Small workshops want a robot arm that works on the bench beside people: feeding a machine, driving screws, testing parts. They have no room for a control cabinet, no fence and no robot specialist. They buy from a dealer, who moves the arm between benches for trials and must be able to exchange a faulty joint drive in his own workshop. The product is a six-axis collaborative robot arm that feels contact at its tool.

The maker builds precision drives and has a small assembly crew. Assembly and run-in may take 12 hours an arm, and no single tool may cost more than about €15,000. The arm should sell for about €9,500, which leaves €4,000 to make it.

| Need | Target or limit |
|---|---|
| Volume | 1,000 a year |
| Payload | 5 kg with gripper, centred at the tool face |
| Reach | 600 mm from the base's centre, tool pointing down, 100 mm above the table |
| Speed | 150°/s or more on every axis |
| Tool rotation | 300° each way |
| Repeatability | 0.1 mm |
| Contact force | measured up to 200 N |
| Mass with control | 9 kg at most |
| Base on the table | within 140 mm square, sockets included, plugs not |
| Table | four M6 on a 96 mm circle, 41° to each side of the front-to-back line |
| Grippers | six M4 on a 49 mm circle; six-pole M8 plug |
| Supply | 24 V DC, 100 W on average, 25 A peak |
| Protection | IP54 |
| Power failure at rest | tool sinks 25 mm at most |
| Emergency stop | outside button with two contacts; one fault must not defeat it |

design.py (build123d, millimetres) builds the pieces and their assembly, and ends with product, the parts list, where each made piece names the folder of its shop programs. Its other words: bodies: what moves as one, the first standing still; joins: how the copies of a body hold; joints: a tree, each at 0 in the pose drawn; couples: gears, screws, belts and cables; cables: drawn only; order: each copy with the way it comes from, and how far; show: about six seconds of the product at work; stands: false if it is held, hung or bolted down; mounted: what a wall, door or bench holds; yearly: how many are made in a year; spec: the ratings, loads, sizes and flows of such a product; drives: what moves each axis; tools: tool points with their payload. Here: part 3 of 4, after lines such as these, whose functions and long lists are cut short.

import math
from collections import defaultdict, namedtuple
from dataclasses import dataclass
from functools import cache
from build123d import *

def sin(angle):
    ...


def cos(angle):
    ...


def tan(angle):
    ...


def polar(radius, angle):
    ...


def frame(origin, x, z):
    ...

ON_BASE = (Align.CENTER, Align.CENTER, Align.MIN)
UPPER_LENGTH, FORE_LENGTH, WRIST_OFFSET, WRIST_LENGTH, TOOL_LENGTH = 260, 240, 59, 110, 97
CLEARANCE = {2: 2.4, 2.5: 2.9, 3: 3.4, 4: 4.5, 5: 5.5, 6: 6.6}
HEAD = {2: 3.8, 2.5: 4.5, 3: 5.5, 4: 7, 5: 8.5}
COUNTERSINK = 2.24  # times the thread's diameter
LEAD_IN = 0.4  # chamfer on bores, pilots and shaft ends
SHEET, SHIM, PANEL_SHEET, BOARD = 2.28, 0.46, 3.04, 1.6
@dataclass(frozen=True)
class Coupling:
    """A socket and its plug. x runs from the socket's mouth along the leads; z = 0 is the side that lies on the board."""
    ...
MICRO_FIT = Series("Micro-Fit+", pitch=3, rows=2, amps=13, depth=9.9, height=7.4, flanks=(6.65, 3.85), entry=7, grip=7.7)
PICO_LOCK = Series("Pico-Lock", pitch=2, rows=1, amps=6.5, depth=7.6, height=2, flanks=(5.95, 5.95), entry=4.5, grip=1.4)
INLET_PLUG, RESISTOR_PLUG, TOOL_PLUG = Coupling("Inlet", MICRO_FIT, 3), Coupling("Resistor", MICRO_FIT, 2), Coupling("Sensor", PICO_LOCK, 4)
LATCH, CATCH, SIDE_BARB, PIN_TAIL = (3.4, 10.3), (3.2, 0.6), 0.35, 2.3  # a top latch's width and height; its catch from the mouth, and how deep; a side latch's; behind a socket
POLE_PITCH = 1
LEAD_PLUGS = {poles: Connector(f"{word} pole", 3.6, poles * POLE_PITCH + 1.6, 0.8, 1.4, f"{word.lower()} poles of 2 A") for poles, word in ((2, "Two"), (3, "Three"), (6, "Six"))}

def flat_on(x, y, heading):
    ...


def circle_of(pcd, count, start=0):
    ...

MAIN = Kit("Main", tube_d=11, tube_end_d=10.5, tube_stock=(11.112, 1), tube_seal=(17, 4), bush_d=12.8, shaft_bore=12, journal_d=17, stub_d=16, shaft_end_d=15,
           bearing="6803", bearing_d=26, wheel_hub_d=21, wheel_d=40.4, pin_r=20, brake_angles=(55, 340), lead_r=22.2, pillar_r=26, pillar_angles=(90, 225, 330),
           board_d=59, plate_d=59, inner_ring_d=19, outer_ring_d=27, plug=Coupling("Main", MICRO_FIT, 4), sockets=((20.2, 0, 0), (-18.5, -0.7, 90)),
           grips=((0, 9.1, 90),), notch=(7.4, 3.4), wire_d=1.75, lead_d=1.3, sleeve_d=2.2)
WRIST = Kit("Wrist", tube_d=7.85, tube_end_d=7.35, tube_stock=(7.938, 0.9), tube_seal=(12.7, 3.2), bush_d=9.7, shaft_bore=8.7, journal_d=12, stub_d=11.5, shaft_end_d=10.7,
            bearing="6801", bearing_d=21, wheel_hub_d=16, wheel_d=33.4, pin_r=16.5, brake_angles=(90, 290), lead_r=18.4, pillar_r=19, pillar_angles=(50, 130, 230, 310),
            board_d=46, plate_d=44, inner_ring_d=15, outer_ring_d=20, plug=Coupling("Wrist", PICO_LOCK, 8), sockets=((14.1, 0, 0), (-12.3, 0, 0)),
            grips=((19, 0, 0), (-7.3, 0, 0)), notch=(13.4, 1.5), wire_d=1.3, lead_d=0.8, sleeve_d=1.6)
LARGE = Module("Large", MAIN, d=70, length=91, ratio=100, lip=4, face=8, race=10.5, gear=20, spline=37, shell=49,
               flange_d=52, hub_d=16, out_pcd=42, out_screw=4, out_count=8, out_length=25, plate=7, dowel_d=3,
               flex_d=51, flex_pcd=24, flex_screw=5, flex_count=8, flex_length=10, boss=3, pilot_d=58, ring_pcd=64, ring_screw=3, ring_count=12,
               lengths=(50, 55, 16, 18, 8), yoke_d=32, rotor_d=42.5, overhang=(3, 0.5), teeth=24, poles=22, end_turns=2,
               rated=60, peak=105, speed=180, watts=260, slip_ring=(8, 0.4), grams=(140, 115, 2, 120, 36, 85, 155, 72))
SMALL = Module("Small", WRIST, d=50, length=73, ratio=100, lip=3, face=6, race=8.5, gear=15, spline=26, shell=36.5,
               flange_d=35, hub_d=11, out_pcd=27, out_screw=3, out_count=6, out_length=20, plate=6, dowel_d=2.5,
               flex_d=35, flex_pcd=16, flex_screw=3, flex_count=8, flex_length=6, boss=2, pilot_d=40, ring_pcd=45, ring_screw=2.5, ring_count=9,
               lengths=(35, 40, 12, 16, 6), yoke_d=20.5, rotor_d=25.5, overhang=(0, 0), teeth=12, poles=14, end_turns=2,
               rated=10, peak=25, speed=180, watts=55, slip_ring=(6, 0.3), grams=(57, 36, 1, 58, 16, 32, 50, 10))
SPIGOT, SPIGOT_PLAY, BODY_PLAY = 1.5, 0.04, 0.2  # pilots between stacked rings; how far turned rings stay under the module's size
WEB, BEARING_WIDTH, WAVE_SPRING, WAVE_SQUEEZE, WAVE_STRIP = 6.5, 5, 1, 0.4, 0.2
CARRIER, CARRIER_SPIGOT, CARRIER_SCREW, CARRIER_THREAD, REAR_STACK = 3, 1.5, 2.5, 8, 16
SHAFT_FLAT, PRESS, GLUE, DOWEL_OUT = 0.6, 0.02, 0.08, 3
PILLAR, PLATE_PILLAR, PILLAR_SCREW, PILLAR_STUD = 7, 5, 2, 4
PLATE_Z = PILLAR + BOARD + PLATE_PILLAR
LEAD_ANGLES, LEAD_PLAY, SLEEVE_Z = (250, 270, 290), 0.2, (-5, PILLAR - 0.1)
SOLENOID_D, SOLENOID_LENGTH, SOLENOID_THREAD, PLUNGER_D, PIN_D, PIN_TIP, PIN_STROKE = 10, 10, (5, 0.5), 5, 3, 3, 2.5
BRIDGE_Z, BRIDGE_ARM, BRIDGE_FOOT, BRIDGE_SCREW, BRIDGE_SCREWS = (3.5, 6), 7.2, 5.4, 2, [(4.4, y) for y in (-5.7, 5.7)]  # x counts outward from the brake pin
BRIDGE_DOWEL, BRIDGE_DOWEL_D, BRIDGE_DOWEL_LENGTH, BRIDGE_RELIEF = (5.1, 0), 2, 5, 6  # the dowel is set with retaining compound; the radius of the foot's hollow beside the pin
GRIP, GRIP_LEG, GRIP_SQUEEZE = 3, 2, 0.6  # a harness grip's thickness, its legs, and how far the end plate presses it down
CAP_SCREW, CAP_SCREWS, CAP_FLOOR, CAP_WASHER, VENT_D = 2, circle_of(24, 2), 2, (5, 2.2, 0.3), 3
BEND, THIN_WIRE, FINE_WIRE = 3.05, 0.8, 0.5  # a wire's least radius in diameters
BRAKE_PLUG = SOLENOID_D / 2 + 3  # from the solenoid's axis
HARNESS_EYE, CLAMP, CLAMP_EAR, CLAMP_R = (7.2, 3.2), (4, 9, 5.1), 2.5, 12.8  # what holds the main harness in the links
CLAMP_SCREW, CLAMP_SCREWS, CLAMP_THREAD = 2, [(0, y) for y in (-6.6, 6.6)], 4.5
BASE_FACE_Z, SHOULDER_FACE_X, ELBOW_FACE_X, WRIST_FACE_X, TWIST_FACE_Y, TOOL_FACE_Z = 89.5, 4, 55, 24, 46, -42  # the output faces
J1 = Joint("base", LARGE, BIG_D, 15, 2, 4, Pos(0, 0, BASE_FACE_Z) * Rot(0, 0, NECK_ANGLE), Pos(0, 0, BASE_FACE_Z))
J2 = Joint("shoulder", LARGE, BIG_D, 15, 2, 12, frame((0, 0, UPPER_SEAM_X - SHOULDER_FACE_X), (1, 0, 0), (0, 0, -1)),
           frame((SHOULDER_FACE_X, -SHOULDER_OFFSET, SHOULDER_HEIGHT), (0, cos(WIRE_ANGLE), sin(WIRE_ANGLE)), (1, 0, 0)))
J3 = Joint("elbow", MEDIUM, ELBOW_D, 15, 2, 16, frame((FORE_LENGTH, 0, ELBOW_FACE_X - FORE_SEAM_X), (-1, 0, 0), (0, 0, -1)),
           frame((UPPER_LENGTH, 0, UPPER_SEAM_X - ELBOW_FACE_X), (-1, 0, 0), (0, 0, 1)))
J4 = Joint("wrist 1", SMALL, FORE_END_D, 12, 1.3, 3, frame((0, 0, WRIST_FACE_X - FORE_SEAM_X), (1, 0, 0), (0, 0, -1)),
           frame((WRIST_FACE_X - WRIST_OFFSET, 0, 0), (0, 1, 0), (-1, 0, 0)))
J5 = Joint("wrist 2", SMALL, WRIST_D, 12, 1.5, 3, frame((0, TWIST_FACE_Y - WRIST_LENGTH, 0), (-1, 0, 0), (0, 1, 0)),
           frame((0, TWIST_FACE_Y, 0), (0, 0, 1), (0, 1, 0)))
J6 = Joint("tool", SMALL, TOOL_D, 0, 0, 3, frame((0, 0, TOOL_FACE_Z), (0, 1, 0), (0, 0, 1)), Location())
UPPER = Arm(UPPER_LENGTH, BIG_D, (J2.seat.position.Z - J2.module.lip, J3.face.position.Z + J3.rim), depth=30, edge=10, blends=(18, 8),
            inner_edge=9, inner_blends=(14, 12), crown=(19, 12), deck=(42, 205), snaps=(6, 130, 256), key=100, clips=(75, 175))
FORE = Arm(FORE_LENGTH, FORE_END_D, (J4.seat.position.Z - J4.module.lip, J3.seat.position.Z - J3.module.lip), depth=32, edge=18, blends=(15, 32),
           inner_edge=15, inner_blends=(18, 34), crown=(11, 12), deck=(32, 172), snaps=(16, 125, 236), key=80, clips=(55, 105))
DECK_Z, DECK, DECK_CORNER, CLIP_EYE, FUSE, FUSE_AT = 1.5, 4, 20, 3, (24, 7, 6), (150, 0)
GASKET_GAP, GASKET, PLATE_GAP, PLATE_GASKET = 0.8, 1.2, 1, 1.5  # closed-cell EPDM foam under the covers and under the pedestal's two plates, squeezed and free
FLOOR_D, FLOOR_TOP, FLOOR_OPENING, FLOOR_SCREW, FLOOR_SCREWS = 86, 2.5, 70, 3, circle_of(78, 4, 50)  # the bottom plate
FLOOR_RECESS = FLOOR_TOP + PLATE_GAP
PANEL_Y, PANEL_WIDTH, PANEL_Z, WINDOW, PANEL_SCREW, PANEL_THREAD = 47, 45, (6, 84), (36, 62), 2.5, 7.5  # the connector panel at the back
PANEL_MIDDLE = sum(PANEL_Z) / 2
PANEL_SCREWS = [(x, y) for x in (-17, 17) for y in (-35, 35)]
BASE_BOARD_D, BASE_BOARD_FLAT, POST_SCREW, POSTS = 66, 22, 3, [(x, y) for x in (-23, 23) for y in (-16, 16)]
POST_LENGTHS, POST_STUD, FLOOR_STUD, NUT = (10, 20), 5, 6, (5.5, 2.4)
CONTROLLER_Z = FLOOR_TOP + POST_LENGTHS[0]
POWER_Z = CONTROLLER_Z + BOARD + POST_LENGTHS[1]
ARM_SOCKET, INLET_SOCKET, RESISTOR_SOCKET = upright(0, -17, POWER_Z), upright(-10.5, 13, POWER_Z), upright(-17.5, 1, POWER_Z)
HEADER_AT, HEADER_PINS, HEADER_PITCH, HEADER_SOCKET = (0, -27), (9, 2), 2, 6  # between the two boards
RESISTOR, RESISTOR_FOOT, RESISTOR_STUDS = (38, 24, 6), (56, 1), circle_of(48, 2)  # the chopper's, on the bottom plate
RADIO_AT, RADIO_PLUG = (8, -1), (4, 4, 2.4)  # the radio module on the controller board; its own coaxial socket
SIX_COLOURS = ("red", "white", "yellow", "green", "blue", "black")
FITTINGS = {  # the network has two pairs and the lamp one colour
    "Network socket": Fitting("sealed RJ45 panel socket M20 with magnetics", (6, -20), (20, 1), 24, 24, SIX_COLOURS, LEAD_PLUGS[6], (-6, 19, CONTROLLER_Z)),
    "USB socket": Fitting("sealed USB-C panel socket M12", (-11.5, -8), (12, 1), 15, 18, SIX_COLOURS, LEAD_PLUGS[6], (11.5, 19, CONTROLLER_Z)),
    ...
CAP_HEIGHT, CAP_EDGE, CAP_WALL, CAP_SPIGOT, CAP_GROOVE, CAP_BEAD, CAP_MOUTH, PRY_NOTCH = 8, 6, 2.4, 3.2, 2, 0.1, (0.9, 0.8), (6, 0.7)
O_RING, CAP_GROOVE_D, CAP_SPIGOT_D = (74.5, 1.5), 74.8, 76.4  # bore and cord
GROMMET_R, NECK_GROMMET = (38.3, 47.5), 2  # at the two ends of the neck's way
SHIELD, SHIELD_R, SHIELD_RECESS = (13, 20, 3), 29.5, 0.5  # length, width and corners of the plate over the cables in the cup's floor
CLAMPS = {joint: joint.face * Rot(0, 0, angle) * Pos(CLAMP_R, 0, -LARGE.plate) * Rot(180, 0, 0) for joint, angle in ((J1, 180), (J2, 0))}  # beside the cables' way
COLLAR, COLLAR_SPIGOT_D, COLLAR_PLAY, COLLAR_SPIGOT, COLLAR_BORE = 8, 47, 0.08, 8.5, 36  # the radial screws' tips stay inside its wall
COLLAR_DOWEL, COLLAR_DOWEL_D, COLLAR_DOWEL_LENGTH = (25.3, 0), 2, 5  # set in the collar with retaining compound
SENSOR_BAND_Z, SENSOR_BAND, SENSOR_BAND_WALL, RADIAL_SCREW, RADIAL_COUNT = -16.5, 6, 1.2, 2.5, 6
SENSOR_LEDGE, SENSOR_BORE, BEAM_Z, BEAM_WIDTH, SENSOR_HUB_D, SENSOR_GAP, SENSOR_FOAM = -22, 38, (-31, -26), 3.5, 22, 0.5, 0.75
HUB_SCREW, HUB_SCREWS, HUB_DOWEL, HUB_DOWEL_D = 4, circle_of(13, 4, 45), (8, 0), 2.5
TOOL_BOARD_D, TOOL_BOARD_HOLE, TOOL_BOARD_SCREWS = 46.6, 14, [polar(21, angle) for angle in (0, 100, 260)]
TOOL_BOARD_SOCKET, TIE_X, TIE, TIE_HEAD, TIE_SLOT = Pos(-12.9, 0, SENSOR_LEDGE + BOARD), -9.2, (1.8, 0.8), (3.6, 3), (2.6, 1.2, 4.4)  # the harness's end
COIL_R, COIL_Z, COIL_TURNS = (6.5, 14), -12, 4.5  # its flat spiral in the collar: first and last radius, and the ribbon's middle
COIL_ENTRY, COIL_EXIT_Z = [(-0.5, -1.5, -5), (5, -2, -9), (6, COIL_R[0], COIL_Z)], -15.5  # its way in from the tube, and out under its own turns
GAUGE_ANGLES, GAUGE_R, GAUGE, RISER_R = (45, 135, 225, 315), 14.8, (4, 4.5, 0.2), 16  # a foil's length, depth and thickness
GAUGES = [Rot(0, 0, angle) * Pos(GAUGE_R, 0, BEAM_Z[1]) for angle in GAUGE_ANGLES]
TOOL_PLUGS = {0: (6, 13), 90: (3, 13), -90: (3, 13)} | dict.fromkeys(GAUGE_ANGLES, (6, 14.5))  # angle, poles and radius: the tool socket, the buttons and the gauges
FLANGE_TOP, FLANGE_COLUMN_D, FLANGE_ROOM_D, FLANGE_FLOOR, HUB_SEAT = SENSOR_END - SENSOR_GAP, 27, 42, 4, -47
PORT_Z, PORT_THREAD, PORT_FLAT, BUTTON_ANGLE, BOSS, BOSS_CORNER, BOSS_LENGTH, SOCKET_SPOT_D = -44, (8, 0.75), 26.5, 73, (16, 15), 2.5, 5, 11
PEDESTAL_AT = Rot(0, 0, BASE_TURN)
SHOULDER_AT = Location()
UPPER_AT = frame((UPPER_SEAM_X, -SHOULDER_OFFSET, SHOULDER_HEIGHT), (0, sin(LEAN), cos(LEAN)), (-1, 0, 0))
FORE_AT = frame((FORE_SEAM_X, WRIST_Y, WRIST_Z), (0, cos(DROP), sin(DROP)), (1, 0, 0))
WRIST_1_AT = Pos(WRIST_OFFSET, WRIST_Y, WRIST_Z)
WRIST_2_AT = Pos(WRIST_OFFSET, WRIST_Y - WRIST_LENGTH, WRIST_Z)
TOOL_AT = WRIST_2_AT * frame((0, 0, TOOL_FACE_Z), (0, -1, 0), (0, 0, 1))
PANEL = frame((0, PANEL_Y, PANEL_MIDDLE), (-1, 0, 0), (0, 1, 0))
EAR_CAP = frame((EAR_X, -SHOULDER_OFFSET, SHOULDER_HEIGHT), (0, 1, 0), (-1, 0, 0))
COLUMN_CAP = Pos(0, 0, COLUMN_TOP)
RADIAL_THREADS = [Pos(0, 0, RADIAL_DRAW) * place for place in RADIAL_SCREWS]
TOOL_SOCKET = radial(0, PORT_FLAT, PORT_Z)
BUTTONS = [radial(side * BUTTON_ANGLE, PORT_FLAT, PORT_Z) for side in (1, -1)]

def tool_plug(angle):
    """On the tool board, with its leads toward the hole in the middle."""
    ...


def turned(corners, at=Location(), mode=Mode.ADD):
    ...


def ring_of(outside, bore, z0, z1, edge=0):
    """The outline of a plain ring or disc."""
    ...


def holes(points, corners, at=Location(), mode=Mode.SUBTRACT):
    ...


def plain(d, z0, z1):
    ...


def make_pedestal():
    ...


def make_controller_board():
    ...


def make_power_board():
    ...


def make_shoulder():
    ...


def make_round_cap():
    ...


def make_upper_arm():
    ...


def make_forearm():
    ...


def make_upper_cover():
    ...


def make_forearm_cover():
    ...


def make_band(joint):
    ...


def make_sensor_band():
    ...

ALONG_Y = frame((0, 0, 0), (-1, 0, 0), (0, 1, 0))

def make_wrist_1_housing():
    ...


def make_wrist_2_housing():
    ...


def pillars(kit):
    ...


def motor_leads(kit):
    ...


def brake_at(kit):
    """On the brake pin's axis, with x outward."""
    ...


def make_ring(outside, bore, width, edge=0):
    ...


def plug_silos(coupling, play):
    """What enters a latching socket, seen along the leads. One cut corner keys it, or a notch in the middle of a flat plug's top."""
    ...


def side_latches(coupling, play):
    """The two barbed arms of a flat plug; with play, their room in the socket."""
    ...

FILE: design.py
@cache
def make_power_plug(coupling):
    series, (reach, deep), (width, top) = coupling.series, CATCH, LATCH
    with BuildPart() as plug:
        with Locations((0, 0, series.height / 2)):
            Box(series.grip, coupling.widths[1], series.height - 0.5 * (series is MICRO_FIT), align=(Align.MIN, Align.CENTER, Align.CENTER))
        extrude(plug_silos(coupling, 0), amount=-series.entry)
        if series is PICO_LOCK:
            extrude(side_latches(coupling, 0), amount=series.height - 0.6, dir=(0, 0, 1))
        else:  # a rocking latch: the thumb on its tail lifts its hook
            hook, under, tail = -reach - 0.1, deep + 0.3, top - series.height
            with BuildSketch(Plane.XZ.shift_origin((0, 0, series.height))):
                Polygon((hook - 1.6, under), (hook - 0.5, 0.2), (hook, 0.2), (hook, under), (2.8, under), (2.8, -0.5), (3.6, -0.5), (3.6, under), (series.grip, tail - 1),
                        (series.grip, tail), (3.2, under + 0.9), (hook - 1.6, under + 0.9), align=None)
            extrude(amount=width / 2, both=True)
    return plug.part


def plug_nose(plug, tight=0):
    with BuildSketch(Plane.XY.offset(plug.height)) as nose:
        Trapezoid(plug.width - 1.2 + tight, plug.length - 1.2 + tight, 80, rotation=90)
    return nose.sketch


@cache
def make_socket(plug):
    with BuildPart() as socket:
        Box(plug.length, plug.width, plug.height, align=ON_BASE)
        extrude(plug_nose(plug), amount=-0.6 * plug.height, mode=Mode.SUBTRACT)
    return socket.part


@cache
def make_plug(plug):
    with BuildPart() as body:
        with Locations((0, 0, plug.height)):
            Box(plug.length, plug.width, plug.head, align=ON_BASE)
        extrude(plug_nose(plug, 2 * PRESS), amount=-0.6 * plug.height)
    return body.part


# ---------------------------------------------------------------- Other bought pieces
@cache
def make_screw(standard, d, length):
    """The origin lies in the face that bears on the work, or in the top of a countersunk head."""
    tip = [(0, -length), (d, -length, d / 8)]
    with BuildPart() as screw:
        if standard == "ISO10642":
            top = 0
            turned([*tip, (d, (d - COUNTERSINK * d) / 2), (COUNTERSINK * d, 0), (0, 0)])
        elif standard == "ISO7380":
            top = 0.55 * d
            turned([*tip, (d, 0), (1.9 * d, 0), (1.9 * d, 0.1 * d), (1.5 * d, 0.35 * d), (0.8 * d, top), (0, top)])
        else:
            top = d
            turned([*tip, (d, 0), (HEAD[d], 0), (HEAD[d], d, d / 10), (0, d)])
        with BuildSketch(Plane.XY.offset(top)):
            RegularPolygon(d * (0.4 if top == d else 0.3), 6, major_radius=False)
        extrude(amount=-d * (0.55 if top == d else 0.4), mode=Mode.SUBTRACT)
    return screw.part


@cache
def make_floor_stud():
    """Pressed in flush from below."""
    with BuildPart() as stud:
        turned([(0, 0), (POST_SCREW, 0), (POST_SCREW, FLOOR_STUD, POST_SCREW / 8), (0, FLOOR_STUD)])
    return stud.part


@cache
def make_nut():
    with BuildPart() as nut:
        with BuildSketch():
            RegularPolygon(NUT[0] / 2, 6, major_radius=False, rotation=30)
            Circle(POST_SCREW / 2, mode=Mode.SUBTRACT)
        extrude(amount=NUT[1])
    return nut.part


@cache
def make_braking_resistor():
    with BuildPart() as resistor:
        Box(*RESISTOR, align=ON_BASE)
        with BuildSketch():
            RectangleRounded(RESISTOR_FOOT[0], RESISTOR[1], 2)
        extrude(amount=RESISTOR_FOOT[1])
        holes(RESISTOR_STUDS, plain(CLEARANCE[POST_SCREW], 0, RESISTOR_FOOT[1]))
    return resistor.part


def header_pins(tight=0):
    with BuildSketch(Plane.XY.offset(POST_LENGTHS[1] - HEADER_SOCKET)) as pins:
        Rectangle(*((count - 0.7) * HEADER_PITCH + tight for count in HEADER_PINS))
    return pins.sketch


@cache
def make_stacking_header():
    with BuildPart() as header:
        Box(*(count * HEADER_PITCH for count in HEADER_PINS), POST_LENGTHS[1] - HEADER_SOCKET, align=ON_BASE)
        extrude(header_pins(2 * PRESS), amount=HEADER_SOCKET - 2)
    return header.part


@cache
def make_stacking_socket():
    with BuildPart() as socket:
        with Locations((0, 0, POST_LENGTHS[1] - HEADER_SOCKET)):
            Box(*(count * HEADER_PITCH for count in HEADER_PINS), HEADER_SOCKET, align=ON_BASE)
        extrude(header_pins(), amount=HEADER_SOCKET - 1, mode=Mode.SUBTRACT)
    return socket.part


@cache
def make_wrist_fuse():
    """An in-line holder, whose lid opens."""
    with BuildPart() as holder:
        Box(*FUSE, align=ON_BASE)
        fillet(holder.edges().filter_by(Axis.X).group_by(Axis.Z)[-1], 2)
    return holder.part


def make_cap_washer():
    return make_ring(*CAP_WASHER)


@cache
def make_cap_seal():
    bore, cord = O_RING
    with BuildPart() as ring:
        Torus((bore + cord) / 2, cord / 2)
    return ring.part


@cache
def make_dowel(d, length):
    with BuildPart() as dowel:
        turned(ring_of(d, 0, 0, length, d / 10))
    return dowel.part


def pillar_thread(length):
    return min(length - 1.5, 7)


@cache
def make_pillar(d, length, stud):
    """A hexagon spacer with a stud below, or tapped at both ends."""
    with BuildPart() as pillar:
        with BuildSketch():
            RegularPolygon(0.8 * d, 6, major_radius=False)
        extrude(amount=length)
        if stud:
            turned(plain(d, -stud, 0))
        turned(plain(d, length - pillar_thread(length) if stud else 0, length), mode=Mode.SUBTRACT)
    return pillar.part


@cache
def make_cable_clip():
    """Stuck to the link's deck, it locks shut on the harness."""
    with BuildPart() as clip:
        with BuildSketch(Plane.YZ):
            Polygon((-8, 0), (8, 0), (8, 1.2), (5.8, 1.2), (5.8, CLIP_EYE + 3), (-5.8, CLIP_EYE + 3), (-5.8, 1.2), (-8, 1.2), align=None)
            with Locations((0, CLIP_EYE)):
                RectangleRounded(*HARNESS_EYE, 0.5, mode=Mode.SUBTRACT)
        extrude(amount=3, both=True)
    return clip.part


@cache
def make_cable_clamp():
    with BuildPart() as clamp:
        with BuildSketch():
            SlotCenterPoint((0, 0), CLAMP_SCREWS[1], CLAMP[0])
        extrude(amount=CLAMP_EAR)
        Box(*CLAMP, align=ON_BASE)
        with BuildSketch(Plane.YZ):
            with Locations((0, CLAMP[2] / 2)):
                RectangleRounded(*HARNESS_EYE, 0.5)
        extrude(amount=CLAMP[0], both=True, mode=Mode.SUBTRACT)
        holes(CLAMP_SCREWS, plain(CLAMP_SCREW + 0.2, 0, CLAMP_EAR))
    return clamp.part


@cache
def make_cable_tie():
    """Through the tool board's two slots and over the harness; z = 0 is the board's top."""
    (width, strap), span, rise = TIE, 2 * TIE_SLOT[2], (PICO_LOCK.height + WRIST.wire_d) / 2 - 0.05
    with BuildPart() as tie:
        with BuildSketch(Plane.YZ):
            with Locations((0, (rise - BOARD) / 2)):
                RectangleRounded(span + strap, rise + BOARD + 2 * strap, strap + 0.2)
                RectangleRounded(span - strap, rise + BOARD, 0.2, mode=Mode.SUBTRACT)
        extrude(amount=width / 2, both=True)
        with Locations((0, 0, rise)):
            Box(TIE_HEAD[0], *TIE_HEAD, align=ON_BASE)
    return tie.part


def socket_mouth(name):
    """The outline of what a panel socket's plug enters, and its depth."""
    with BuildSketch() as mouth:
        if name == "Network socket":  # RJ45, IEC 60603-7
            Rectangle(11.9, 6.9)
            with Locations((0, -4.4)):
                Rectangle(6.1, 2)
        elif name == "USB socket":  # type C
            SlotOverall(8.4, 2.6)
        else:  # round and keyed; the plug latches in it
            r, inlet = FITTINGS[name].thread[0] / 2 - 1.5, name == "Power inlet"
            Circle(r)
            with Locations((0, r - 0.3)):
                Rectangle(1.6, 1.4)
            with PolarLocations(r / 2, 2 if inlet else 6):
                Circle(1 if inlet else 0.35, mode=Mode.SUBTRACT)
    return mouth.sketch, {"Network socket": 14.5, "USB socket": 6.2}.get(name, 11)


@cache
def make_fitting(name):
    """z = 0 is the panel's outer face."""
    d, head, depth = FITTINGS[name].thread[0], FITTINGS[name].head_d, FITTINGS[name].depth
    with BuildPart() as fitting:
        turned([(0, -depth), (d - 1.2, -depth), (d - 1.2, -5), (d, -5), (d, 0), (head, 0), (head, 2.5, 0.6), (0, 2.5)])
        if name == "Antenna":
            turned(plain(7, 2.5, 14))
            turned([(0, -3), (8, -3, 1), (8, 12), (5.5, 36, 1.5), (0, 36)], frame((0, 0, 11), (1, 0, 0), (0, 1, 0)))
        elif name in ("Power button", "Status lamp"):
            turned([(0, 2.5), (d - 1, 2.5), (d - 1, 4, 0.7), (0, 4)])
        else:
            mouth, deep = socket_mouth(name)
            top = 7.5 if name in ("Network socket", "USB socket") else 3.5  # the plug's sealing hood screws on to these two
            turned([(0, 2.5), (d, 2.5), (d, top, LEAD_IN), (0, top)])
            extrude(Pos(0, 0, top) * mouth, amount=-deep, mode=Mode.SUBTRACT)
    return fitting.part


@cache
def make_button():
    """z = 0 is the face of its boss."""
    d = PORT_THREAD[0]
    with BuildPart() as button:
        with BuildSketch():
            RegularPolygon(7, 8, major_radius=False, rotation=22.5)
        extrude(amount=2.5)
        chamfer(button.edges().group_by(Axis.Z)[-1], 0.8)
        turned(plain(d, -BOSS_LENGTH - 6, 0))
        turned(ring_of(6.6, 5.2, 2.1, 2.5), mode=Mode.SUBTRACT)
    return button.part


@cache
def make_tool_socket():
    """Six poles, for a plug with an M8 x 1 coupling nut (IEC 61076-2-104)."""
    d = PORT_THREAD[0]
    with BuildPart() as socket:
        turned([(0, -6), (d, -6), (d, 0), (9.5, 0), (9.5, 2), (d, 3), (d, 10, 0.5), (5.5, 10), (5.5, 4), (0, 4)])
        holes(circle_of(2.8, 6), plain(0.6, 4, 8), mode=Mode.ADD)
    return socket.part


@cache
def make_strain_gauge():
    """A foil that is folded over the beam; its grids lie on both flanks, and its solder tabs on top."""
    length, depth, foil = GAUGE
    with BuildPart() as gauge:
        with Locations((0, 0, -depth)):
            Box(length, BEAM_WIDTH + 2 * foil, depth + foil, align=ON_BASE)
            Box(length, BEAM_WIDTH, depth, align=ON_BASE, mode=Mode.SUBTRACT)
    return gauge.part


# ---------------------------------------------------------------- Where every copy goes, and in which order
places, bodies, sockets, joins, cables, drives, couples = defaultdict(list), defaultdict(list), defaultdict(list), [], [], [], []
drive_boards = {}
LINKS = {"pedestal": PEDESTAL_AT, "shoulder": SHOULDER_AT, "upper arm": UPPER_AT, "forearm": FORE_AT, "wrist 1": WRIST_1_AT, "wrist 2": WRIST_2_AT, "tool": TOOL_AT}
STANDARDS = {"Cap screw": "ISO4762", "Countersunk screw": "ISO10642", "Button screw": "ISO7380"}
FLIP = Rot(180, 0, 0)


def point(at, x=0, y=0, z=0):
    return [round(c, 3) for c in (at * Pos(x, y, z)).position]


def way(at, x=0, y=0, z=1):
    return [round(c, 5) for c in (at * Pos(x, y, z)).position - at.position]


def put(piece, body, *where):
    """Places copies of a piece, and gives their names."""
    names = [f"{piece}-{len(places[piece]) + k + 1}" for k in range(len(where))]
    places[piece] += where
    bodies[body] += names
    return names


def screws(kind, d, length, body, at, points, z=0, down=True):
    return put(f"{kind} M{d}x{length}", body, *[at * Pos(x, y, z) * (Location() if down else FLIP) for x, y in points])


def join(how, names, other):
    joins.extend([name, other[0], how] for name in names)
    return names


def step(names, at, travel):
    """They come along the z of that frame: from above, or from below if the travel is negative."""
    return {"put": names, "from": way(at, z=math.copysign(1, travel)), "travel": abs(travel)}


def group(name, first, *steps):
    return {"group": name, "steps": [{"put": first}, *steps]}


def socket_places(kit):
    """The outward and the inward socket, on the drive board's top."""
    return [flat_on(*socket) for socket in kit.sockets]


def brake_socket(kit):
    return Pos(brake_at(kit).position) * Rot(0, 0, kit.brake_angles[1]) * Pos(BRAKE_PLUG, 0)


def board_top(joint):
    return joint.seat * Pos(0, 0, joint.module.back + PILLAR + BOARD)


def solder(plug, body, board, at, batch, standing=False):
    """A socket on a board; its plug comes with the others of that batch."""
    socket = join("solder", put(f"{plug.name} {'upright ' * standing}socket", body, at), board)
    sockets[batch].append((plug, body, at, socket, standing))
    return step(socket, at * Rot(0, 90 * standing, 0), 10)


def plug_in(batch, travel, aside=0):
    """A power plug slides in along its leads and latches. aside: they come so far from the side, over their sockets."""
    steps = []
    for plug, body, at, socket, standing in sockets.pop(batch):
        latching = isinstance(plug, Coupling)
        names = join("snap" if latching else "press", put(f"{plug.name} plug", body, at), socket)
        if standing and not aside:
            steps.append(step(names, at * Rot(0, 90, 0), travel))
        elif latching:
            steps.append({"put": names, "path": [way(at, plug.series.entry + 0.3, 0, 0), way(at, 0, 0, aside or travel)]})
        else:
            steps.append({"put": names, "path": [way(at, 0, 0, travel), way(at, -aside, 0, 0)]} if aside else step(names, at, travel))
    return steps


def bearing(kit, rotor, body, at):
    return put(f"{kit.name} bearing inner ring", rotor, at), put(f"{kit.name} bearing outer ring", body, at)


def build_rotor(joint, body, at, shell):
    m, kit, rotor = joint.module, joint.module.kit, f"{joint.name} rotor"
    shaft = put(f"{m.name} motor shaft", rotor, at)
    magnets = join("glue", put(f"{m.name} magnet ring", rotor, at), shaft)
    front, rear = (bearing(kit, rotor, body, at * Pos(0, 0, z)) for z in m.bearings)  # with lip seals on both sides (2RS)
    join("press", front[0] + rear[0], shaft)
    join("glue", front[1], shell)  # a slip fit with retaining compound, so that no force passes through the balls
    return shaft, magnets, rear[1], group(rotor, shaft, step(magnets, at, 35), step(sum(front, []), at, -20), step(sum(rear, []), at, 20))


def build_gear(joint, body, at, output, out):
    """The output bearing with its seal and dowels, the flexspline, and the flange with its tube. The circular spline is meshed with the flexspline while that is still round."""
    m, kit = joint.module, joint.module.kit
    outer, inner = put(f"{m.name} roller outer ring", body, at), put(f"{m.name} roller inner ring", output, out)
    flexspline, flange = put(f"{m.name} flexspline", output, out), put(f"{m.name} output flange", output, out)
    tube = join("press", put(f"{m.name} output tube", output, out), flange)
    return flexspline, tube, outer + inner, [
        step(join("press", put(f"Dowel {m.dowel_d}x{m.lengths[4]}", body, *[at * Pos(x, y, m.lip + 0.5) for x, y in m.mounting_dowels]), outer), at, -15),
        step(join("press", put(f"{m.name} output seal", body, at), outer), at, -10),
        step(flexspline, at, 20),
        step(screws("Cap screw", m.flex_screw, m.flex_length, output, out, m.flex_holes, m.gear + m.boss), at, 40),
        step(flange, at, -30),
        step(join("press", put(f"Dowel {m.dowel_d}x{m.lengths[3]}", output, out * Pos(*m.dowel, -DOWEL_OUT)), flange), at, -20),
        step(screws("Countersunk screw", m.ring_screw, m.lengths[2], output, out, m.keeper_holes, 0.1, False), at, -25),
        step(tube, at, 50),
        step(join("glue", put(f"{kit.name} wire guard", output, out * Pos(0, 0, SPIGOT + 0.5)), flange), at, -10),
        step(put(f"{m.name} gear housing", body, at), at, m.length),
        step(put(f"{m.name} circular spline", body, at), at, m.length)]


def build_brake(joint, body, back, shaft, carrier):
    """The wheel on its tolerance ring, the encoder ring that keeps it, and the solenoid on its bridge."""
    m, kit, rotor = joint.module, joint.module.kit, f"{joint.name} rotor"
    at, ring = back * brake_at(kit), join("press", put(f"{m.name} tolerance ring", rotor, back), shaft)
    solenoid, pin = (put(piece, body, at * Pos(0, 0, BRIDGE_Z[1])) for piece in ("Brake solenoid", "Brake pin"))
    join("magnet", pin, solenoid)
    return [step(ring, at, 10),
            step(join("press", put(f"{kit.name} brake wheel", rotor, back), ring), at, 10),
            step(join("press", put(f"{kit.name} motor encoder ring", rotor, back), shaft), at, 10),
            step(join("glue", put(f"Dowel {BRIDGE_DOWEL_D}x{BRIDGE_DOWEL_LENGTH}", body, at * Pos(*BRIDGE_DOWEL, -BRIDGE_DOWEL_LENGTH / 2)), carrier), at, 15),
            step(put("Brake bridge", body, at), at, 15),
            step(screws("Cap screw", BRIDGE_SCREW, 6, body, at, BRIDGE_SCREWS, BRIDGE_Z[0]), at, 15),
            step(solenoid + pin, at, 10)]


def build_drive(joint, body, at):
    """Behind the carrier: the drive board on its pillars. The motor's leads enter its holes from their sleeves, and are soldered from above."""
    kit, back, top = joint.module.kit, at * Pos(0, 0, joint.module.back), LINKS[body] * board_top(joint)
    board = drive_boards[joint] = put(f"{kit.name} drive board", body, top * Pos(0, 0, -BOARD))
    return [step(put("Board pillar", body, *[back * Pos(x, y) for x, y in pillars(kit)]), at, 20),
            group(f"{joint.name} board", board, *[solder(kit.plug, body, board, top * place, joint) for place in socket_places(kit)],
                  solder(LEAD_PLUGS[2], body, board, top * brake_socket(kit), "brake"), step(join("snap", put(f"{kit.name} tube bush", body, back), board), at, 10)),
            step([f"@{joint.name} board"], at, 20),
            step(put("Plate pillar", body, *[top * Pos(x, y) for x, y in pillars(kit)]), at, 20),
            *plug_in("brake", 10)]


def close_module(joint, body, travel):
    """The harness's two plugs, its grips, and the end plate that presses these down."""
    kit, top = joint.module.kit, LINKS[body] * board_top(joint)
    grips = [top * flat_on(*grip) * frame((-GRIP / 2, 0, 0), (0, 1, 0), (1, 0, 0)) for grip in kit.grips]
    return [*plug_in(joint, travel),
            step(join("glue", put(f"{kit.name} harness grip", body, *grips), drive_boards[joint]), top, travel),
            step(put(f"{kit.name} end plate", body, top * Pos(0, 0, PLATE_PILLAR)), top, travel),
            step(screws("Countersunk screw", PILLAR_SCREW, 5, body, top, pillars(kit), PLATE_PILLAR + SHEET), top, travel)]


def build_module(joint, body, output):
    """The module, built aside, then put into its link from the rear and screwed to the lip from the front.
    The motor comes last, over the tube: turning slowly, its wave generator enters the meshed flexspline."""
    m, kit, rotor = joint.module, joint.module.kit, f"{joint.name} rotor"
    at, out = LINKS[body] * joint.seat, LINKS[output] * joint.face
    back = Pos(0, 0, m.back)
    shell = put(f"{m.name} motor shell", body, at)
    stator = join("glue", put(f"{m.name} stator", body, at), shell)
    shaft, magnets, rear_bearing, rotor_group = build_rotor(joint, body, at, shell)
    flexspline, tube, output_bearing, gear_steps = build_gear(joint, body, at, output, out)
    carrier = put(f"{m.name} rear carrier", body, at)
    join("glue", rear_bearing, carrier)  # retaining compound, which sets while the wave spring preloads the bearings
    cam = join("glue", put(f"{m.name} wave generator", rotor, at), shaft)
    motor = group(
        f"{joint.name} motor", shell,
        step(stator, at, 40),
        rotor_group, step([f"@{rotor}"], at, 50),
        step(put(f"{kit.name} wave spring", body, at * Pos(0, 0, m.bearings[1] + BEARING_WIDTH - WAVE_SQUEEZE / 2)), at, 15),
        step(carrier, at, 20),
        step(join("glue", put(f"{kit.name} lead sleeve", body, *[at * back * Pos(x, y, SLEEVE_Z[0]) for x, y in motor_leads(kit)]), carrier), at, 15),
        step(screws("Cap screw", CARRIER_SCREW, 10, body, at, m.carrier_holes, m.back), at, 20),
        *build_brake(joint, body, at * back, shaft, carrier),
        step(cam, at, -15),
        step(join("press", put(f"{kit.name} tube seal", rotor, at * Pos(0, 0, m.cam[0] - kit.tube_seal[1])), cam), at, -10))
    module = group(
        f"{joint.name} module", output_bearing, *gear_steps,
        motor, step([f"@{joint.name} motor"], at, m.length),
        step(screws("Cap screw", m.ring_screw, m.lengths[0], body, at, m.tie_holes, m.face, False), at, -60),
        step(join("press", put(f"{kit.name} output encoder ring", output, out * back), tube), at, 15),
        *build_drive(joint, body, at))
    drives.append({"joint": joint.name, "by": stator + magnets, "rated": m.rated, "peak": m.peak, "speed": m.speed, "brake": True})
    carried = list(LINKS).index(body) > list(LINKS).index(output)
    couples.append({"follows": rotor, "drive": joint.name, "ratio": m.ratio if carried else -m.ratio, "between": cam + flexspline, "unit": True})
    return [module, step([f"@{joint.name} module"], at, m.length + 10),
            step(screws("Cap screw", m.ring_screw, m.lengths[1], body, at, m.mounting_holes, m.lip, False), at, -60)]


def fit_band(piece, joint, body, link):
    at = LINKS[body] * joint.seat
    return step(join("press", put(piece, body, at * Pos(0, 0, joint.sink)), link), at, -30)


def fit_sliding_ring(joint, body):
    at = LINKS[body] * joint.seat
    return step(put("Sliding ring", body, at * Pos(0, 0, joint.rim)), at, -15)


def fit_grommet(joint, body, link, travel):
    at = LINKS[body] * joint.face
    return step(join("glue", put("Elbow grommet" if joint is J3 else "Wrist grommet", body, at * Pos(0, 0, -joint.module.plate)), link), at, -travel)


def output_screws(joint, body, travel=45):
    m, at = joint.module, LINKS[body] * joint.face
    return step(screws("Cap screw", m.out_screw, m.out_length, body, at, m.out_holes, -m.plate, False), at, -travel)


def fit_clamp(joint, body, travel):
    at = LINKS[body] * CLAMPS[joint]
    return [step(put("Cable clamp", body, at), at, travel), step(screws("Cap screw", CLAMP_SCREW, 6, body, at, CLAMP_SCREWS, CLAMP_EAR), at, travel)]


def fit_on_deck(piece, body, link, *points):
    at = LINKS[body]
    return step(join("glue", put(piece, body, *[at * Pos(x, y, DECK_Z) * FLIP for x, y in points]), link), at, -20)


def fit_clips(arm, body, link):
    return fit_on_deck("Cable clip", body, link, *[(x, 0) for x in arm.clips])


def fit_cover(name, body, link):
    at = LINKS[body]
    return [step(join("glue", put(f"{name} gasket", body, at), link), at, -40), step(join("snap", put(f"{name} cover", body, at), link), at, -45)]


def fit_wrist_cap(name, joint, body, link):
    at, floor = LINKS[body] * joint.seat, SMALL.back + PLATE_Z + SHEET + CAP_FLOOR
    return [step(join("glue", put(f"{name} gasket", body, LINKS[body]), link), at, 70), step(put(f"{name} cap", body, LINKS[body]), at, 70),
            step(put("Cap washer", body, *[at * Pos(x, y, floor) for x, y in CAP_SCREWS]), at, 20),
            step(screws("Cap screw", CAP_SCREW, 5, body, at, CAP_SCREWS, floor + CAP_WASHER[2]), at, 20)]

def fit_round_cap(at, link):
    seal = join("press", put("Cap seal", "shoulder", at * Pos(0, 0, CAP_GROOVE - O_RING[1] / 2)), link)
    return [{"put": seal, "in_place": "opened"}, step(join("press", put("Round cap", "shoulder", at), seal), at, 15)]


def build_tool():
    """The force sensor with its board, and the flange with its socket and buttons. Their leads are drawn up through the board's middle, and plugged in on its top.
    The harness's spare turns let the sensor hang below the collar while it is plugged in and tied down."""
    at = TOOL_AT
    sensor, flange = put("Sensor body", "tool", at), put("Tool flange", "tool", at)
    collar, board = put("Collar", "tool", at), put("Tool board", "tool", at * Pos(0, 0, SENSOR_LEDGE))
    ports = [step(put("Tool socket", "tool", at * TOOL_SOCKET), at * TOOL_SOCKET, 15)]
    for place in BUTTONS:
        ports += [step(put("Button boss", "tool", at * place), at * place, 10), step(put("Button", "tool", at * place * Pos(0, 0, BOSS_LENGTH)), at * place, 20)]
    return [group("flange", flange, *ports, step(join("glue", put("Sensor gasket", "tool", at * Pos(0, 0, FLANGE_TOP)), flange), at, 10)),
            group("tool board", board, solder(TOOL_PLUG, "tool", board, at * TOOL_BOARD_SOCKET, "tool"),
                  *[solder(LEAD_PLUGS[poles], "tool", board, at * tool_plug(angle), "tool") for angle, (poles, _) in TOOL_PLUGS.items()]),
            group("sensor", sensor,
                  step(join("glue", put("Strain gauge", "tool", *[at * place for place in GAUGES]), sensor), at, 25),
                  step(join("press", put(f"Dowel {HUB_DOWEL_D}x8", "tool", at * Pos(*HUB_DOWEL, FLANGE_TOP - SPIGOT - 4)), sensor), at, -15),
                  step(["@flange"], at, -20),
                  step(screws("Cap screw", HUB_SCREW, 20, "tool", at, HUB_SCREWS, HUB_SEAT, False), at, -35),
                  step(["@tool board"], at, 25),
                  step(screws("Cap screw", PILLAR_SCREW, 6, "tool", at, TOOL_BOARD_SCREWS, SENSOR_LEDGE + BOARD), at, 25),
                  *plug_in("tool", 25),
                  {"put": join("tie", put("Cable tie", "tool", at * Pos(TIE_X, 0, SENSOR_LEDGE + BOARD)), board), "in_place": "tied"}),
            step(collar, at, -15),
            step(join("glue", put(f"Dowel {COLLAR_DOWEL_D}x{COLLAR_DOWEL_LENGTH}", "tool", at * Pos(*COLLAR_DOWEL, -COLLAR - COLLAR_DOWEL_LENGTH / 2)), collar), at, -20),
            fit_grommet(J6, "tool", collar, 25),
            output_screws(J6, "tool", 40),
            step(["@sensor"], at, -20),
            *[step(put(f"Countersunk screw M{RADIAL_SCREW}x8", "tool", at * place), at * place, 15) for place in RADIAL_THREADS],
            {"put": join("press", put("Sensor band", "tool", at * Pos(0, 0, SENSOR_BAND_Z)), sensor), "in_place": "opened"}]


def build_controller():
    """The two boards and the braking resistor on the bottom plate; the harness's loop lets it be plugged in below the foot.
    The panel's leads are plugged in through the window, while their loops let the panel stand off."""
    at, panel = PEDESTAL_AT, PEDESTAL_AT * PANEL * Pos(0, 0, PLATE_GAP)
    controller, power = put("Controller board", "pedestal", at * Pos(0, 0, CONTROLLER_Z)), put("Power board", "pedestal", at * Pos(0, 0, POWER_Z))
    plate, stack = put("Bottom plate", "pedestal", at * Pos(0, 0, FLOOR_TOP - SHEET)), at * Pos(*HEADER_AT, CONTROLLER_Z + BOARD)
    header, socket = join("solder", put("Stacking header", "pedestal", stack), controller), join("solder", put("Stacking socket", "pedestal", stack), power)
    join("press", socket, header)

    def panel_sockets(board, z):
        return [solder(fitting.plug, "pedestal", board, at * fitting.socket_at, "panel") for fitting in FITTINGS.values() if fitting.plug and fitting.socket[2] == z]

    return [group("controller board", controller, *panel_sockets(controller, CONTROLLER_Z), step(header, at, 10)),
            group("power board", power, *panel_sockets(power, POWER_Z), step(socket, at, -10),
                  *[solder(plug, "pedestal", power, at * place, batch, standing=True)
                    for plug, place, batch in ((MAIN.plug, ARM_SOCKET, "power"), (RESISTOR_PLUG, RESISTOR_SOCKET, "power"), (INLET_PLUG, INLET_SOCKET, "panel"))]),
            group("controller", plate,
                  step(join("press", put("Floor stud", "pedestal", *[at * Pos(x, y, FLOOR_TOP - SHEET) for x, y in POSTS + RESISTOR_STUDS]), plate), at, -15),
                  step(put("Braking resistor", "pedestal", at * Pos(0, 0, FLOOR_TOP)), at, 10),
                  step(put("Resistor nut", "pedestal", *[at * Pos(x, y, FLOOR_TOP + RESISTOR_FOOT[1]) for x, y in RESISTOR_STUDS]), at, 10),
                  step(put("Short post", "pedestal", *[at * Pos(x, y, FLOOR_TOP) for x, y in POSTS]), at, 10),
                  step(["@controller board"], at, 10),
                  step(put("Long post", "pedestal", *[at * Pos(x, y, CONTROLLER_Z + BOARD) for x, y in POSTS]), at, 15),
                  step(["@power board"], at, 15),
                  step(screws("Cap screw", POST_SCREW, 6, "pedestal", at, POSTS, POWER_Z + BOARD), at, 20),
                  *plug_in("power", 15)),
            step(put("Bottom gasket", "pedestal", at * Pos(0, 0, FLOOR_RECESS - PLATE_GASKET)), at, -10),
            step(["@controller"], at, -50),
            step(screws("Countersunk screw", FLOOR_SCREW, 8, "pedestal", at, FLOOR_SCREWS, FLOOR_TOP - SHEET, False), at, -15),
            group("panel", put("Panel", "pedestal", panel), step([put(name, "pedestal", panel * Pos(*fitting.at, PANEL_SHEET))[0] for name, fitting in FITTINGS.items()], panel, 30)),
            step(put("Panel gasket", "pedestal", at * PANEL), panel, 15),
            *plug_in("panel", 3, 45),
            step(["@panel"], panel, 30),
            step(screws("Button screw", PANEL_SCREW, 8, "pedestal", panel, PANEL_SCREWS, PANEL_SHEET), panel, 15)]


def build_arm():
    """A lead through a joint is threaded with its crimp contacts on; its plug is clicked over them outside, and then latched in the socket."""
    pedestal, shoulder, upper, fore, wrist_1, wrist_2 = (put(piece, body, LINKS[body]) for piece, body in zip(
        ("Pedestal", "Shoulder", "Upper arm", "Forearm", "Wrist 1 housing", "Wrist 2 housing"), LINKS))
    steps = [{"put": pedestal},
             group("shoulder", shoulder,
                   *[{"put": join("glue", put("Neck grommet", "shoulder", J2.face * Pos(x, 0)), shoulder), "path": path}
                     for x, path in zip(GROMMET_R, ([way(J2.face, -3.5, 0, 0), way(J2.face, 0, 0, 25)], [way(J2.face, 15, 0, 0), way(COLUMN_CAP, 0, 0, 40)]))],
                   step(join("glue", put("Slot grommet", "shoulder", J2.face * Pos(0, 0, -LARGE.plate)), shoulder), J2.face, -15),
                   step(join("glue", put("Cable shield", "shoulder", J2.face * Pos(0, 0, -SHIELD_RECESS)), shoulder), J2.face, 20),
                   *build_module(J1, "shoulder", "pedestal"), fit_band("Large band", J1, "shoulder", shoulder), fit_sliding_ring(J1, "shoulder")),
             step(["@shoulder"], PEDESTAL_AT, 20), output_screws(J1, "pedestal", 110), *fit_clamp(J1, "pedestal", 95),
             group("upper arm", upper, *build_module(J2, "upper arm", "shoulder"), fit_band("Large band", J2, "upper arm", upper), fit_sliding_ring(J2, "upper arm"),
                   fit_clips(UPPER, "upper arm", upper), fit_grommet(J3, "upper arm", upper, 40)),
             step(["@upper arm"], J2.face, 30), output_screws(J2, "shoulder"), *fit_clamp(J2, "shoulder", 20)]
    forearm = [*build_module(J3, "forearm", "upper arm"), fit_band("Elbow band", J3, "forearm", fore),
               *build_module(J4, "forearm", "wrist 1"), fit_band("Wrist 1 band", J4, "forearm", fore),
               fit_clips(FORE, "forearm", fore), fit_on_deck("Wrist fuse", "forearm", fore, FUSE_AT),
               step(wrist_1, WRIST_1_AT * J4.face, -15), fit_grommet(J4, "wrist 1", wrist_1, 70), output_screws(J4, "wrist 1", 70),
               *build_module(J5, "wrist 1", "wrist 2"), fit_band("Wrist 2 band", J5, "wrist 1", wrist_1),
               step(wrist_2, WRIST_2_AT * J5.face, -15), fit_grommet(J5, "wrist 2", wrist_2, 90), output_screws(J5, "wrist 2", 90),
               *build_module(J6, "wrist 2", "tool"), *build_tool(),
               *close_module(J6, "wrist 2", 25), *close_module(J5, "wrist 1", 25), *close_module(J4, "forearm", 25),
               *fit_wrist_cap("Wrist 1", J5, "wrist 1", wrist_1), *fit_wrist_cap("Wrist 2", J6, "wrist 2", wrist_2),
               step(join("glue", put("Cap insert", "wrist 2", WRIST_2_AT), ["Wrist 2 cap-1"]), WRIST_2_AT * ALONG_Y, -10)]
    steps += [group("forearm", fore, *forearm), step(["@forearm"], UPPER_AT * J3.face, 30), output_screws(J3, "upper arm", 60), *build_controller(),
              *close_module(J3, "forearm", 30), *close_module(J2, "upper arm", 15), *close_module(J1, "shoulder", 30),
              *fit_cover("Upper arm", "upper arm", upper), *fit_cover("Forearm", "forearm", fore)]
    return steps + fit_round_cap(EAR_CAP, shoulder) + fit_round_cap(COLUMN_CAP, shoulder)


order = build_arm()


# ---------------------------------------------------------------- Cables
def rounded(corners, radii):
    """Along a line, each corner rounded to its radius or as far as its legs allow: the corner's number, a point and a direction."""
    legs = [b - a for a, b in zip(corners, corners[1:])]
    ways = [leg.normalized() for leg in legs]
    turns = [0, *[tan(a.get_angle(b) / 2) for a, b in zip(ways, ways[1:])], 0]
    fits = [leg.length / max(a + b, 1e-6) for leg, a, b in zip(legs, turns, turns[1:])]
    stations = [(0, corners[0], ways[0])]
    for k in range(1, len(legs)):
        reach = max(min(radii[k], fits[k - 1], fits[k]) * turns[k], 0.25)
        stations += [(k, corners[k] - ways[k - 1] * reach, ways[k - 1]), (k, corners[k] + ways[k] * reach, ways[k])][turns[k] < 1e-3:]
    stations.append((len(legs), corners[-1], ways[-1]))
    return [s for k, s in enumerate(stations) if k == 0 or (s[1] - stations[k - 1][1]).length > 0.2]


def run(body, at, corners, radius, side=0):
    """A wire along a line in the frame's x and z."""
    stations = rounded([Vector(x, side, z) for x, z in corners], [radius] * len(corners))
    return [[body, point(LINKS[body] * at, *p), way(LINKS[body] * at, *d)] for _, p, d in stations]


def wires(d, colours, *legs, pitch=0):
    """Wires that lie side by side along these legs: (body, frame, corners). A place without a colour stays free."""
    radius, sides, last = BEND * d, [], None
    for body, at, _ in legs:
        across = Vector(way(LINKS[body] * at, 0, 1, 0))
        sides.append(-1 if last is not None and across.dot(last) < -1e-3 else 1)
        last = across * sides[-1]
    for k, colour in enumerate(colours):
        offset = (k - (len(colours) - 1) / 2) * (pitch or d + 0.05)
        if colour:
            cables.append({"d": d, "finish": f"{colour} plastic", "through": [s for leg, side in zip(legs, sides) for s in run(*leg, radius, side * offset)]})


Corner = namedtuple("Corner", "body at section up radius")  # of a bundle's middle line; section: each wire's place across and up


def via(body, at, section, *points, up=None, radius=0):
    """up: where the bundle's upper side must face there. Between two such places it twists evenly."""
    at = LINKS[body] * at
    return [Corner(body, Vector(point(at, *p)), section, up and Vector(way(at, *up)), radius) for p in points]


def bundle(d, colours, corners):
    """Loose wires along a line in space. A place without a colour stays free."""
    legs = [b.at - a.at for a, b in zip(corners, corners[1:])]
    ways = [leg.normalized() for leg in legs[:1] + legs + legs[-1:]]
    mitres = [(a + b).normalized() for a, b in zip(ways, ways[1:])]
    ups, rolls = [corners[0].up], [0]
    for k, corner in enumerate(corners[1:], 1):
        ups.append(ups[-1] - mitres[k - 1] * 2 * ups[-1].dot(mitres[k - 1]))
        if corner.up:
            before, lengths = rolls[-1], [leg.length for leg in legs[len(rolls) - 1:k]]
            twist = (math.degrees(math.atan2(ways[k].cross(ups[k]).dot(corner.up), ups[k].dot(corner.up))) - before + 180) % 360 - 180
            rolls += [before + twist * sum(lengths[:j + 1]) / sum(lengths) for j in range(len(lengths))]
    ups = [up * cos(roll) + along.cross(up) * sin(roll) for up, along, roll in zip(ups, ways, rolls)]
    for n, colour in enumerate(colours):
        if colour:
            offsets = [along.cross(up) * corner.section[n][0] + up * corner.section[n][1] for corner, along, up in zip(corners, ways, ups)]
            line = [corner.at + offset - along * offset.dot(mitre) / along.dot(mitre) for corner, offset, along, mitre in zip(corners, offsets, ways, mitres)]
            stations = rounded(line, [max(corner.radius, BEND * d) for corner in corners])
            cables.append({"d": d, "finish": f"{colour} plastic", "through": [[corners[k].body, point(Location(), *p), way(Location(), *t)] for k, p, t in stations]})


HARNESS, UP = ("blue", "black", "red", "red", "black", "blue"), (0, 0, 1)


def mirrored(*half):
    return [(-u, v) for u, v in half] + list(half[::-1])


def packed(kit):
    pitch = kit.wire_d + 0.05
    return mirrored(*[(k * pitch / 2, (-1) ** (k + 1) * pitch * cos(30) / 2) for k in (3, 2, 1)])


def contacts(kit):
    """Where the harness's wires enter its plug; a pair lies between its two contacts."""
    pitch = kit.plug.series.pitch
    return mirrored(*[(u * pitch, v * pitch) for u, v in (((1.5, 0), (0.5, -0.5), (0.5, 0.5)) if kit is MAIN else ((3, 0), (1.5, 0), (0.5, 0)))])


def plugged(body, at, plug, section, straight=1.2):
    series = plug.series
    return via(body, at, section, *[(series.grip + x, 0, series.height / 2) for x in (0, straight)], up=UP)


def from_outward(joint, body, straight=1.2):
    kit = joint.module.kit
    return plugged(body, board_top(joint) * socket_places(kit)[0], kit.plug, contacts(kit), straight)


def inward_bow(kit):
    """The harness's corners over the drive board, from the inward plug to the tube. The main harness first turns back."""
    return [(kit.sockets[1][0], 20, 2.5), (0, 20, 2.5), (0, 0, 2.5)] if kit is MAIN else [(0.1, 0, 2.7)]


def from_inward(joint, body):
    """From a module's inward plug under its grip into the rear of its tube."""
    kit, top = joint.module.kit, board_top(joint)
    return (plugged(body, top * socket_places(kit)[1], kit.plug, contacts(kit)) + via(body, top, packed(kit), *inward_bow(kit))
            + via(body, top, packed(kit), (0, 0, -PILLAR - BOARD), up=(0, -1, 0) if kit is MAIN else (1, 0, 0)))


def into_tube(joint, body):
    return via(body, joint.face, packed(joint.module.kit), (0, 0, SPIGOT - 1), (0, 0, SPIGOT + 4))


def clamped(joint, body):
    """Through the clamp beside a large joint's output, and in a slack bow into its tube."""
    at, eye = CLAMPS[joint], CLAMP[2] / 2
    return (via(body, at, packed(MAIN), (CLAMP[0], 0, eye), (-CLAMP[0], 0, eye), up=(0, 0, -1)) + via(body, at, packed(MAIN), (-CLAMP_R - 3, 0, eye), radius=6)
            + into_tube(joint, body))


def wire_forearm():
    """The red wires are thick ones as far as the fuse; the others pass beside it."""
    eye, beside = J3.seat.position.Z - DECK_Z + CLIP_EYE, mirrored((5.9, 0), (4.4, 0), (0.95, 0))
    near, far = (FORE_LENGTH - FUSE_AT[0] + side * FUSE[0] / 2 for side in (-1, 1))
    before = from_outward(J3, "forearm", 8) + via("forearm", J3.seat, beside, (60, 0, eye)) + via("forearm", J3.seat, beside, (near, 0, eye), up=UP)
    after = (via("forearm", J3.seat, beside, (far, 0, eye), (far + 3, 0, eye), up=UP) + via("forearm", J3.seat, packed(WRIST), (far + 22, 0, eye), (200, 0, eye))
             + from_outward(J4, "forearm", 7)[::-1])
    reds, others = ([colour if (colour == "red") == red else None for colour in HARNESS] for red in (True, False))
    bundle(MAIN.wire_d, reds, before)
    bundle(WRIST.wire_d, reds, after)
    bundle(WRIST.wire_d, others, before + after)


def wire_collar():
    """The tool needs one side of the harness only. In the collar these wires are bonded into a ribbon, which stands on edge and is set to a flat spiral.
    It winds and unwinds like a clock spring as the joint turns, and keeps its height."""
    (inner, outer), pitch, count = COIL_R, WRIST.wire_d + 0.05, round(4 * COIL_TURNS)
    row, ends = [(k * pitch, 0) for k in (-1, 0, 1)], [(k * PICO_LOCK.pitch, 0) for k in (-1, 0.5, 1.5)]
    *turns, last = [polar((inner + (outer - inner) * (k + 0.5) / count) / cos(45), 135 + 90 * k) for k in range(count)]
    spiral = [corner for k, (x, y) in enumerate(turns) for corner in via("tool", Location(), row, (x, y, COIL_Z), up=(*polar(1, 270 + 90 * k), 0), radius=outer)]
    back = via("tool", Location(), row, (*last, COIL_EXIT_Z), radius=outer) + via("tool", Location(), row, *[(outer / 2, y, COIL_EXIT_Z) for y in (-outer, 0)], up=UP, radius=outer)
    bundle(WRIST.wire_d, HARNESS[:3], from_inward(J6, "wrist 2") + into_tube(J6, "tool")[::-1] + via("tool", Location(), row, *COIL_ENTRY, radius=inner) + spiral + back
           + plugged("tool", TOOL_BOARD_SOCKET, TOOL_PLUG, ends, 5)[::-1])


def wire_harness():
    big, small, eye = MAIN.wire_d, WRIST.wire_d, J2.seat.position.Z - DECK_Z + CLIP_EYE
    loop = [(0, -17, 73), (25, -8, 73), (25, -10, 56), (10, -28, 56), (-14, -26, 56), (-27, 0, 60), (-27, 0, BASE_FACE_Z - LARGE.plate - CLAMP[2] / 2)]
    bundle(big, HARNESS, plugged("pedestal", ARM_SOCKET, MAIN.plug, contacts(MAIN), 2) + via("pedestal", Location(), packed(MAIN), *loop, radius=7)
           + clamped(J1, "pedestal") + from_inward(J1, "shoulder")[::-1])
    neck_way = (via("shoulder", J2.face, packed(MAIN), (48.5, 0, 0.8)) + via("shoulder", J2.face, packed(MAIN), (40, 0, -1.45), up=UP)
                + via("shoulder", J2.face, packed(MAIN), (32, 0, -2.8), (27, 0, -LARGE.plate - CLAMP[2] / 2)))
    bundle(big, HARNESS, from_outward(J1, "shoulder", 1.5) + neck_way + clamped(J2, "shoulder") + from_inward(J2, "upper arm")[::-1])
    deck = via("upper arm", J2.seat, packed(MAIN), (58, 0, eye), (UPPER.clips[1] + 8, 0, eye), up=UP)
    elbow = via("upper arm", J2.seat, packed(MAIN), (212, 0, eye), (236, 8, eye - 15.5), (UPPER_LENGTH, 0, eye - 15.5), radius=7)
    bundle(big, HARNESS, from_outward(J2, "upper arm", 3) + deck + elbow + into_tube(J3, "upper arm") + from_inward(J3, "forearm")[::-1])
    wire_forearm()
    bundle(small, HARNESS, from_inward(J4, "forearm") + via("wrist 1", J4.face, packed(WRIST), (0, 0, SPIGOT + 4), (0, 0, -3.5)) + from_outward(J5, "wrist 1", 7)[::-1])
    rise = via("wrist 2", Rot(0, 0, 90), packed(WRIST), (TWIST_FACE_Y - 15, 0, 0), (TWIST_FACE_Y - 15, 0, 12))
    bundle(small, HARNESS, from_inward(J5, "wrist 1") + into_tube(J5, "wrist 2")[::-1] + rise + from_outward(J6, "wrist 2", 8.4)[::-1])
    wire_collar()


def wire_module(joint, body):
    m, kit, plug = joint.module, joint.module.kit, LEAD_PLUGS[2]
    for x, y in motor_leads(kit):  # the winding's own ends, in enamelled wire
        cables.append({"d": kit.lead_d, "finish": "copper", "through": run(body, joint.seat * Pos(x, y), [(0, m.back + SLEEVE_Z[0]), (0, m.back + PILLAR)], BEND * kit.lead_d, 0)})
    high, low = PLATE_PILLAR - 0.4, plug.lead_z
    wires(FINE_WIRE, ("red", "black"), (body, board_top(joint) * brake_socket(kit),
                                        [(SOLENOID_D / 2 - BRAKE_PLUG, high), (5, high), (5, low), (plug.length / 2, low)]), pitch=POLE_PITCH)


def wire_tool():
    plug, under, hole = LEAD_PLUGS[6], SENSOR_LEDGE - 2.1, TOOL_BOARD_HOLE / 2 - 1
    top = SENSOR_LEDGE + BOARD + plug.lead_z
    onward = {angle: [(hole, under), (hole, top), (radius - plug.length / 2, top)] for angle, (_, radius) in TOOL_PLUGS.items()}
    port = [(PORT_FLAT - 6, PORT_Z), (RISER_R, PORT_Z)]
    for angle in GAUGE_ANGLES:
        wires(FINE_WIRE, SIX_COLOURS, ("tool", Rot(0, 0, angle), [(GAUGE_R, BEAM_Z[1] + GAUGE[2]), (GAUGE_R, under), *onward[angle]]))
    wires(THIN_WIRE, SIX_COLOURS, ("tool", Location(), [*port, (RISER_R, under), *onward[0]]))
    for side in (1, -1):
        wires(THIN_WIRE, ("white", "black", "red"), ("tool", Rot(0, 0, side * BUTTON_ANGLE), [*port, (RISER_R, PORT_Z + 4)]),
              ("tool", Rot(0, 0, side * 90), [(RISER_R, BEAM_Z[0] + 2), (RISER_R, under), *onward[side * 90]]))


def lengthwise(x, corners):
    """A leg in the pedestal, in y and z."""
    return "pedestal", Pos(x, 0, 0) * Rot(0, 0, 90), corners


def wire_upright(d, colours, plug, at, *points):
    """From an upright plug on the power board, a colour to each row, to a last leg that runs level."""
    rows = [(k - (plug.columns - 1) / 2, v) for v in (0.5, -0.5) for k in range(plug.columns)]
    spread, close = ([(u * pitch, v * pitch) for u, v in rows] for pitch in (MICRO_FIT.pitch, d + 0.05))
    bundle(d, [colour for colour in colours for _ in range(plug.columns)],
           plugged("pedestal", at, plug, spread, 0.8) + via("pedestal", Location(), close, *points[:-1]) + via("pedestal", Location(), close, points[-1], up=UP))


def wire_panel():
    """Each lead runs in past its plug and back, which leaves 30 of slack or more."""
    beside, below = BASE_BOARD_FLAT + 3, POWER_Z - 7  # the way down past the power board's edge
    for name, fitting in FITTINGS.items():
        x, z, rear = -fitting.at[0], PANEL_MIDDLE + fitting.at[1], PANEL_Y + PLATE_GAP + PANEL_SHEET - fitting.depth
        if name == "Power inlet":  # three wires a pole
            column, y, _ = point(INLET_SOCKET, z=MICRO_FIT.height / 2)
            wire_upright(MAIN.wire_d, fitting.colours, INLET_PLUG, INLET_SOCKET, (column, y, z - 3), (x + 2, 0, z - 3), (x + 2, 0, z + 11), (x + 1, 18, z + 11), (x, rear - 4.5, z), (x, rear, z))
            continue
        if not fitting.plug:  # a coaxial lead, whose plug snaps on to the radio module
            _, y, height = RADIO_PLUG
            wires(1.2, fitting.colours, lengthwise(x, [(rear, z), (12, z), (12, z - 11), (beside, z - 11), (beside, below), (y, below), (y, CONTROLLER_Z + BOARD + height)]))
            continue
        plug, (column, y, board) = fitting.plug, fitting.socket
        face, low, turn = y - plug.length / 2, board + BOARD + plug.lead_z, y - 14
        end = [(beside - 5, below), (beside + 2, below), (beside + 2, z), (rear, z)] if board < POWER_Z < z else [(rear - 1, z), (rear, z)]
        wires(THIN_WIRE, fitting.colours, lengthwise(column, [(face, low), (face - 2, low), (turn, low + 4), (turn, end[0][1]), (turn + 4, end[0][1])]), lengthwise(x, end), pitch=POLE_PITCH)
    (x, y, z), low = point(RESISTOR_SOCKET, MICRO_FIT.grip + 7, 0, MICRO_FIT.height / 2), FLOOR_TOP + RESISTOR[2] / 2  # the resistor, and its thermal switch
    wire_upright(WRIST.wire_d, ("white", "yellow"), RESISTOR_PLUG, RESISTOR_SOCKET, (x, y, z), (x, beside, z), (x, beside, low), (x, RESISTOR[1] / 2, low))


HOUSED = {J1: "shoulder", J2: "upper arm", J3: "forearm", J4: "forearm", J5: "wrist 1", J6: "wrist 2"}
wire_harness()
for housed in HOUSED.items():
    wire_module(*housed)
wire_tool()
wire_panel()

if __name__ == "__main__":
    assembly = Compound(children=[
        *[place * make_pedestal() for place in places["Pedestal"]],  # Pedestal
        *[place * make_shoulder() for place in places["Shoulder"]],  # Shoulder
        *[place * make_upper_arm() for place in places["Upper arm"]],  # Upper arm
        *[place * make_forearm() for place in places["Forearm"]],  # Forearm
        *[place * make_wrist_1_housing() for place in places["Wrist 1 housing"]],  # Wrist 1 housing
        *[place * make_wrist_2_housing() for place in places["Wrist 2 housing"]],  # Wrist 2 housing
        *[place * make_upper_cover() for place in places["Upper arm cover"]],  # Upper arm cover
        *[place * make_forearm_cover() for place in places["Forearm cover"]],  # Forearm cover
        *[place * make_round_cap() for place in places["Round cap"]],  # Round cap
        *[place * make_band(J1) for place in places["Large band"]],  # Large band
        *[place * make_band(J3) for place in places["Elbow band"]],  # Elbow band
        *[place * make_band(J4) for place in places["Wrist 1 band"]],  # Wrist 1 band

        *[place * make_band(J5) for place in places["Wrist 2 band"]],  # Wrist 2 band
        *[place * make_sensor_band() for place in places["Sensor band"]],  # Sensor band
        *[place * make_controller_board() for place in places["Controller board"]],  # Controller board
        *[place * make_power_board() for place in places["Power board"]],  # Power board
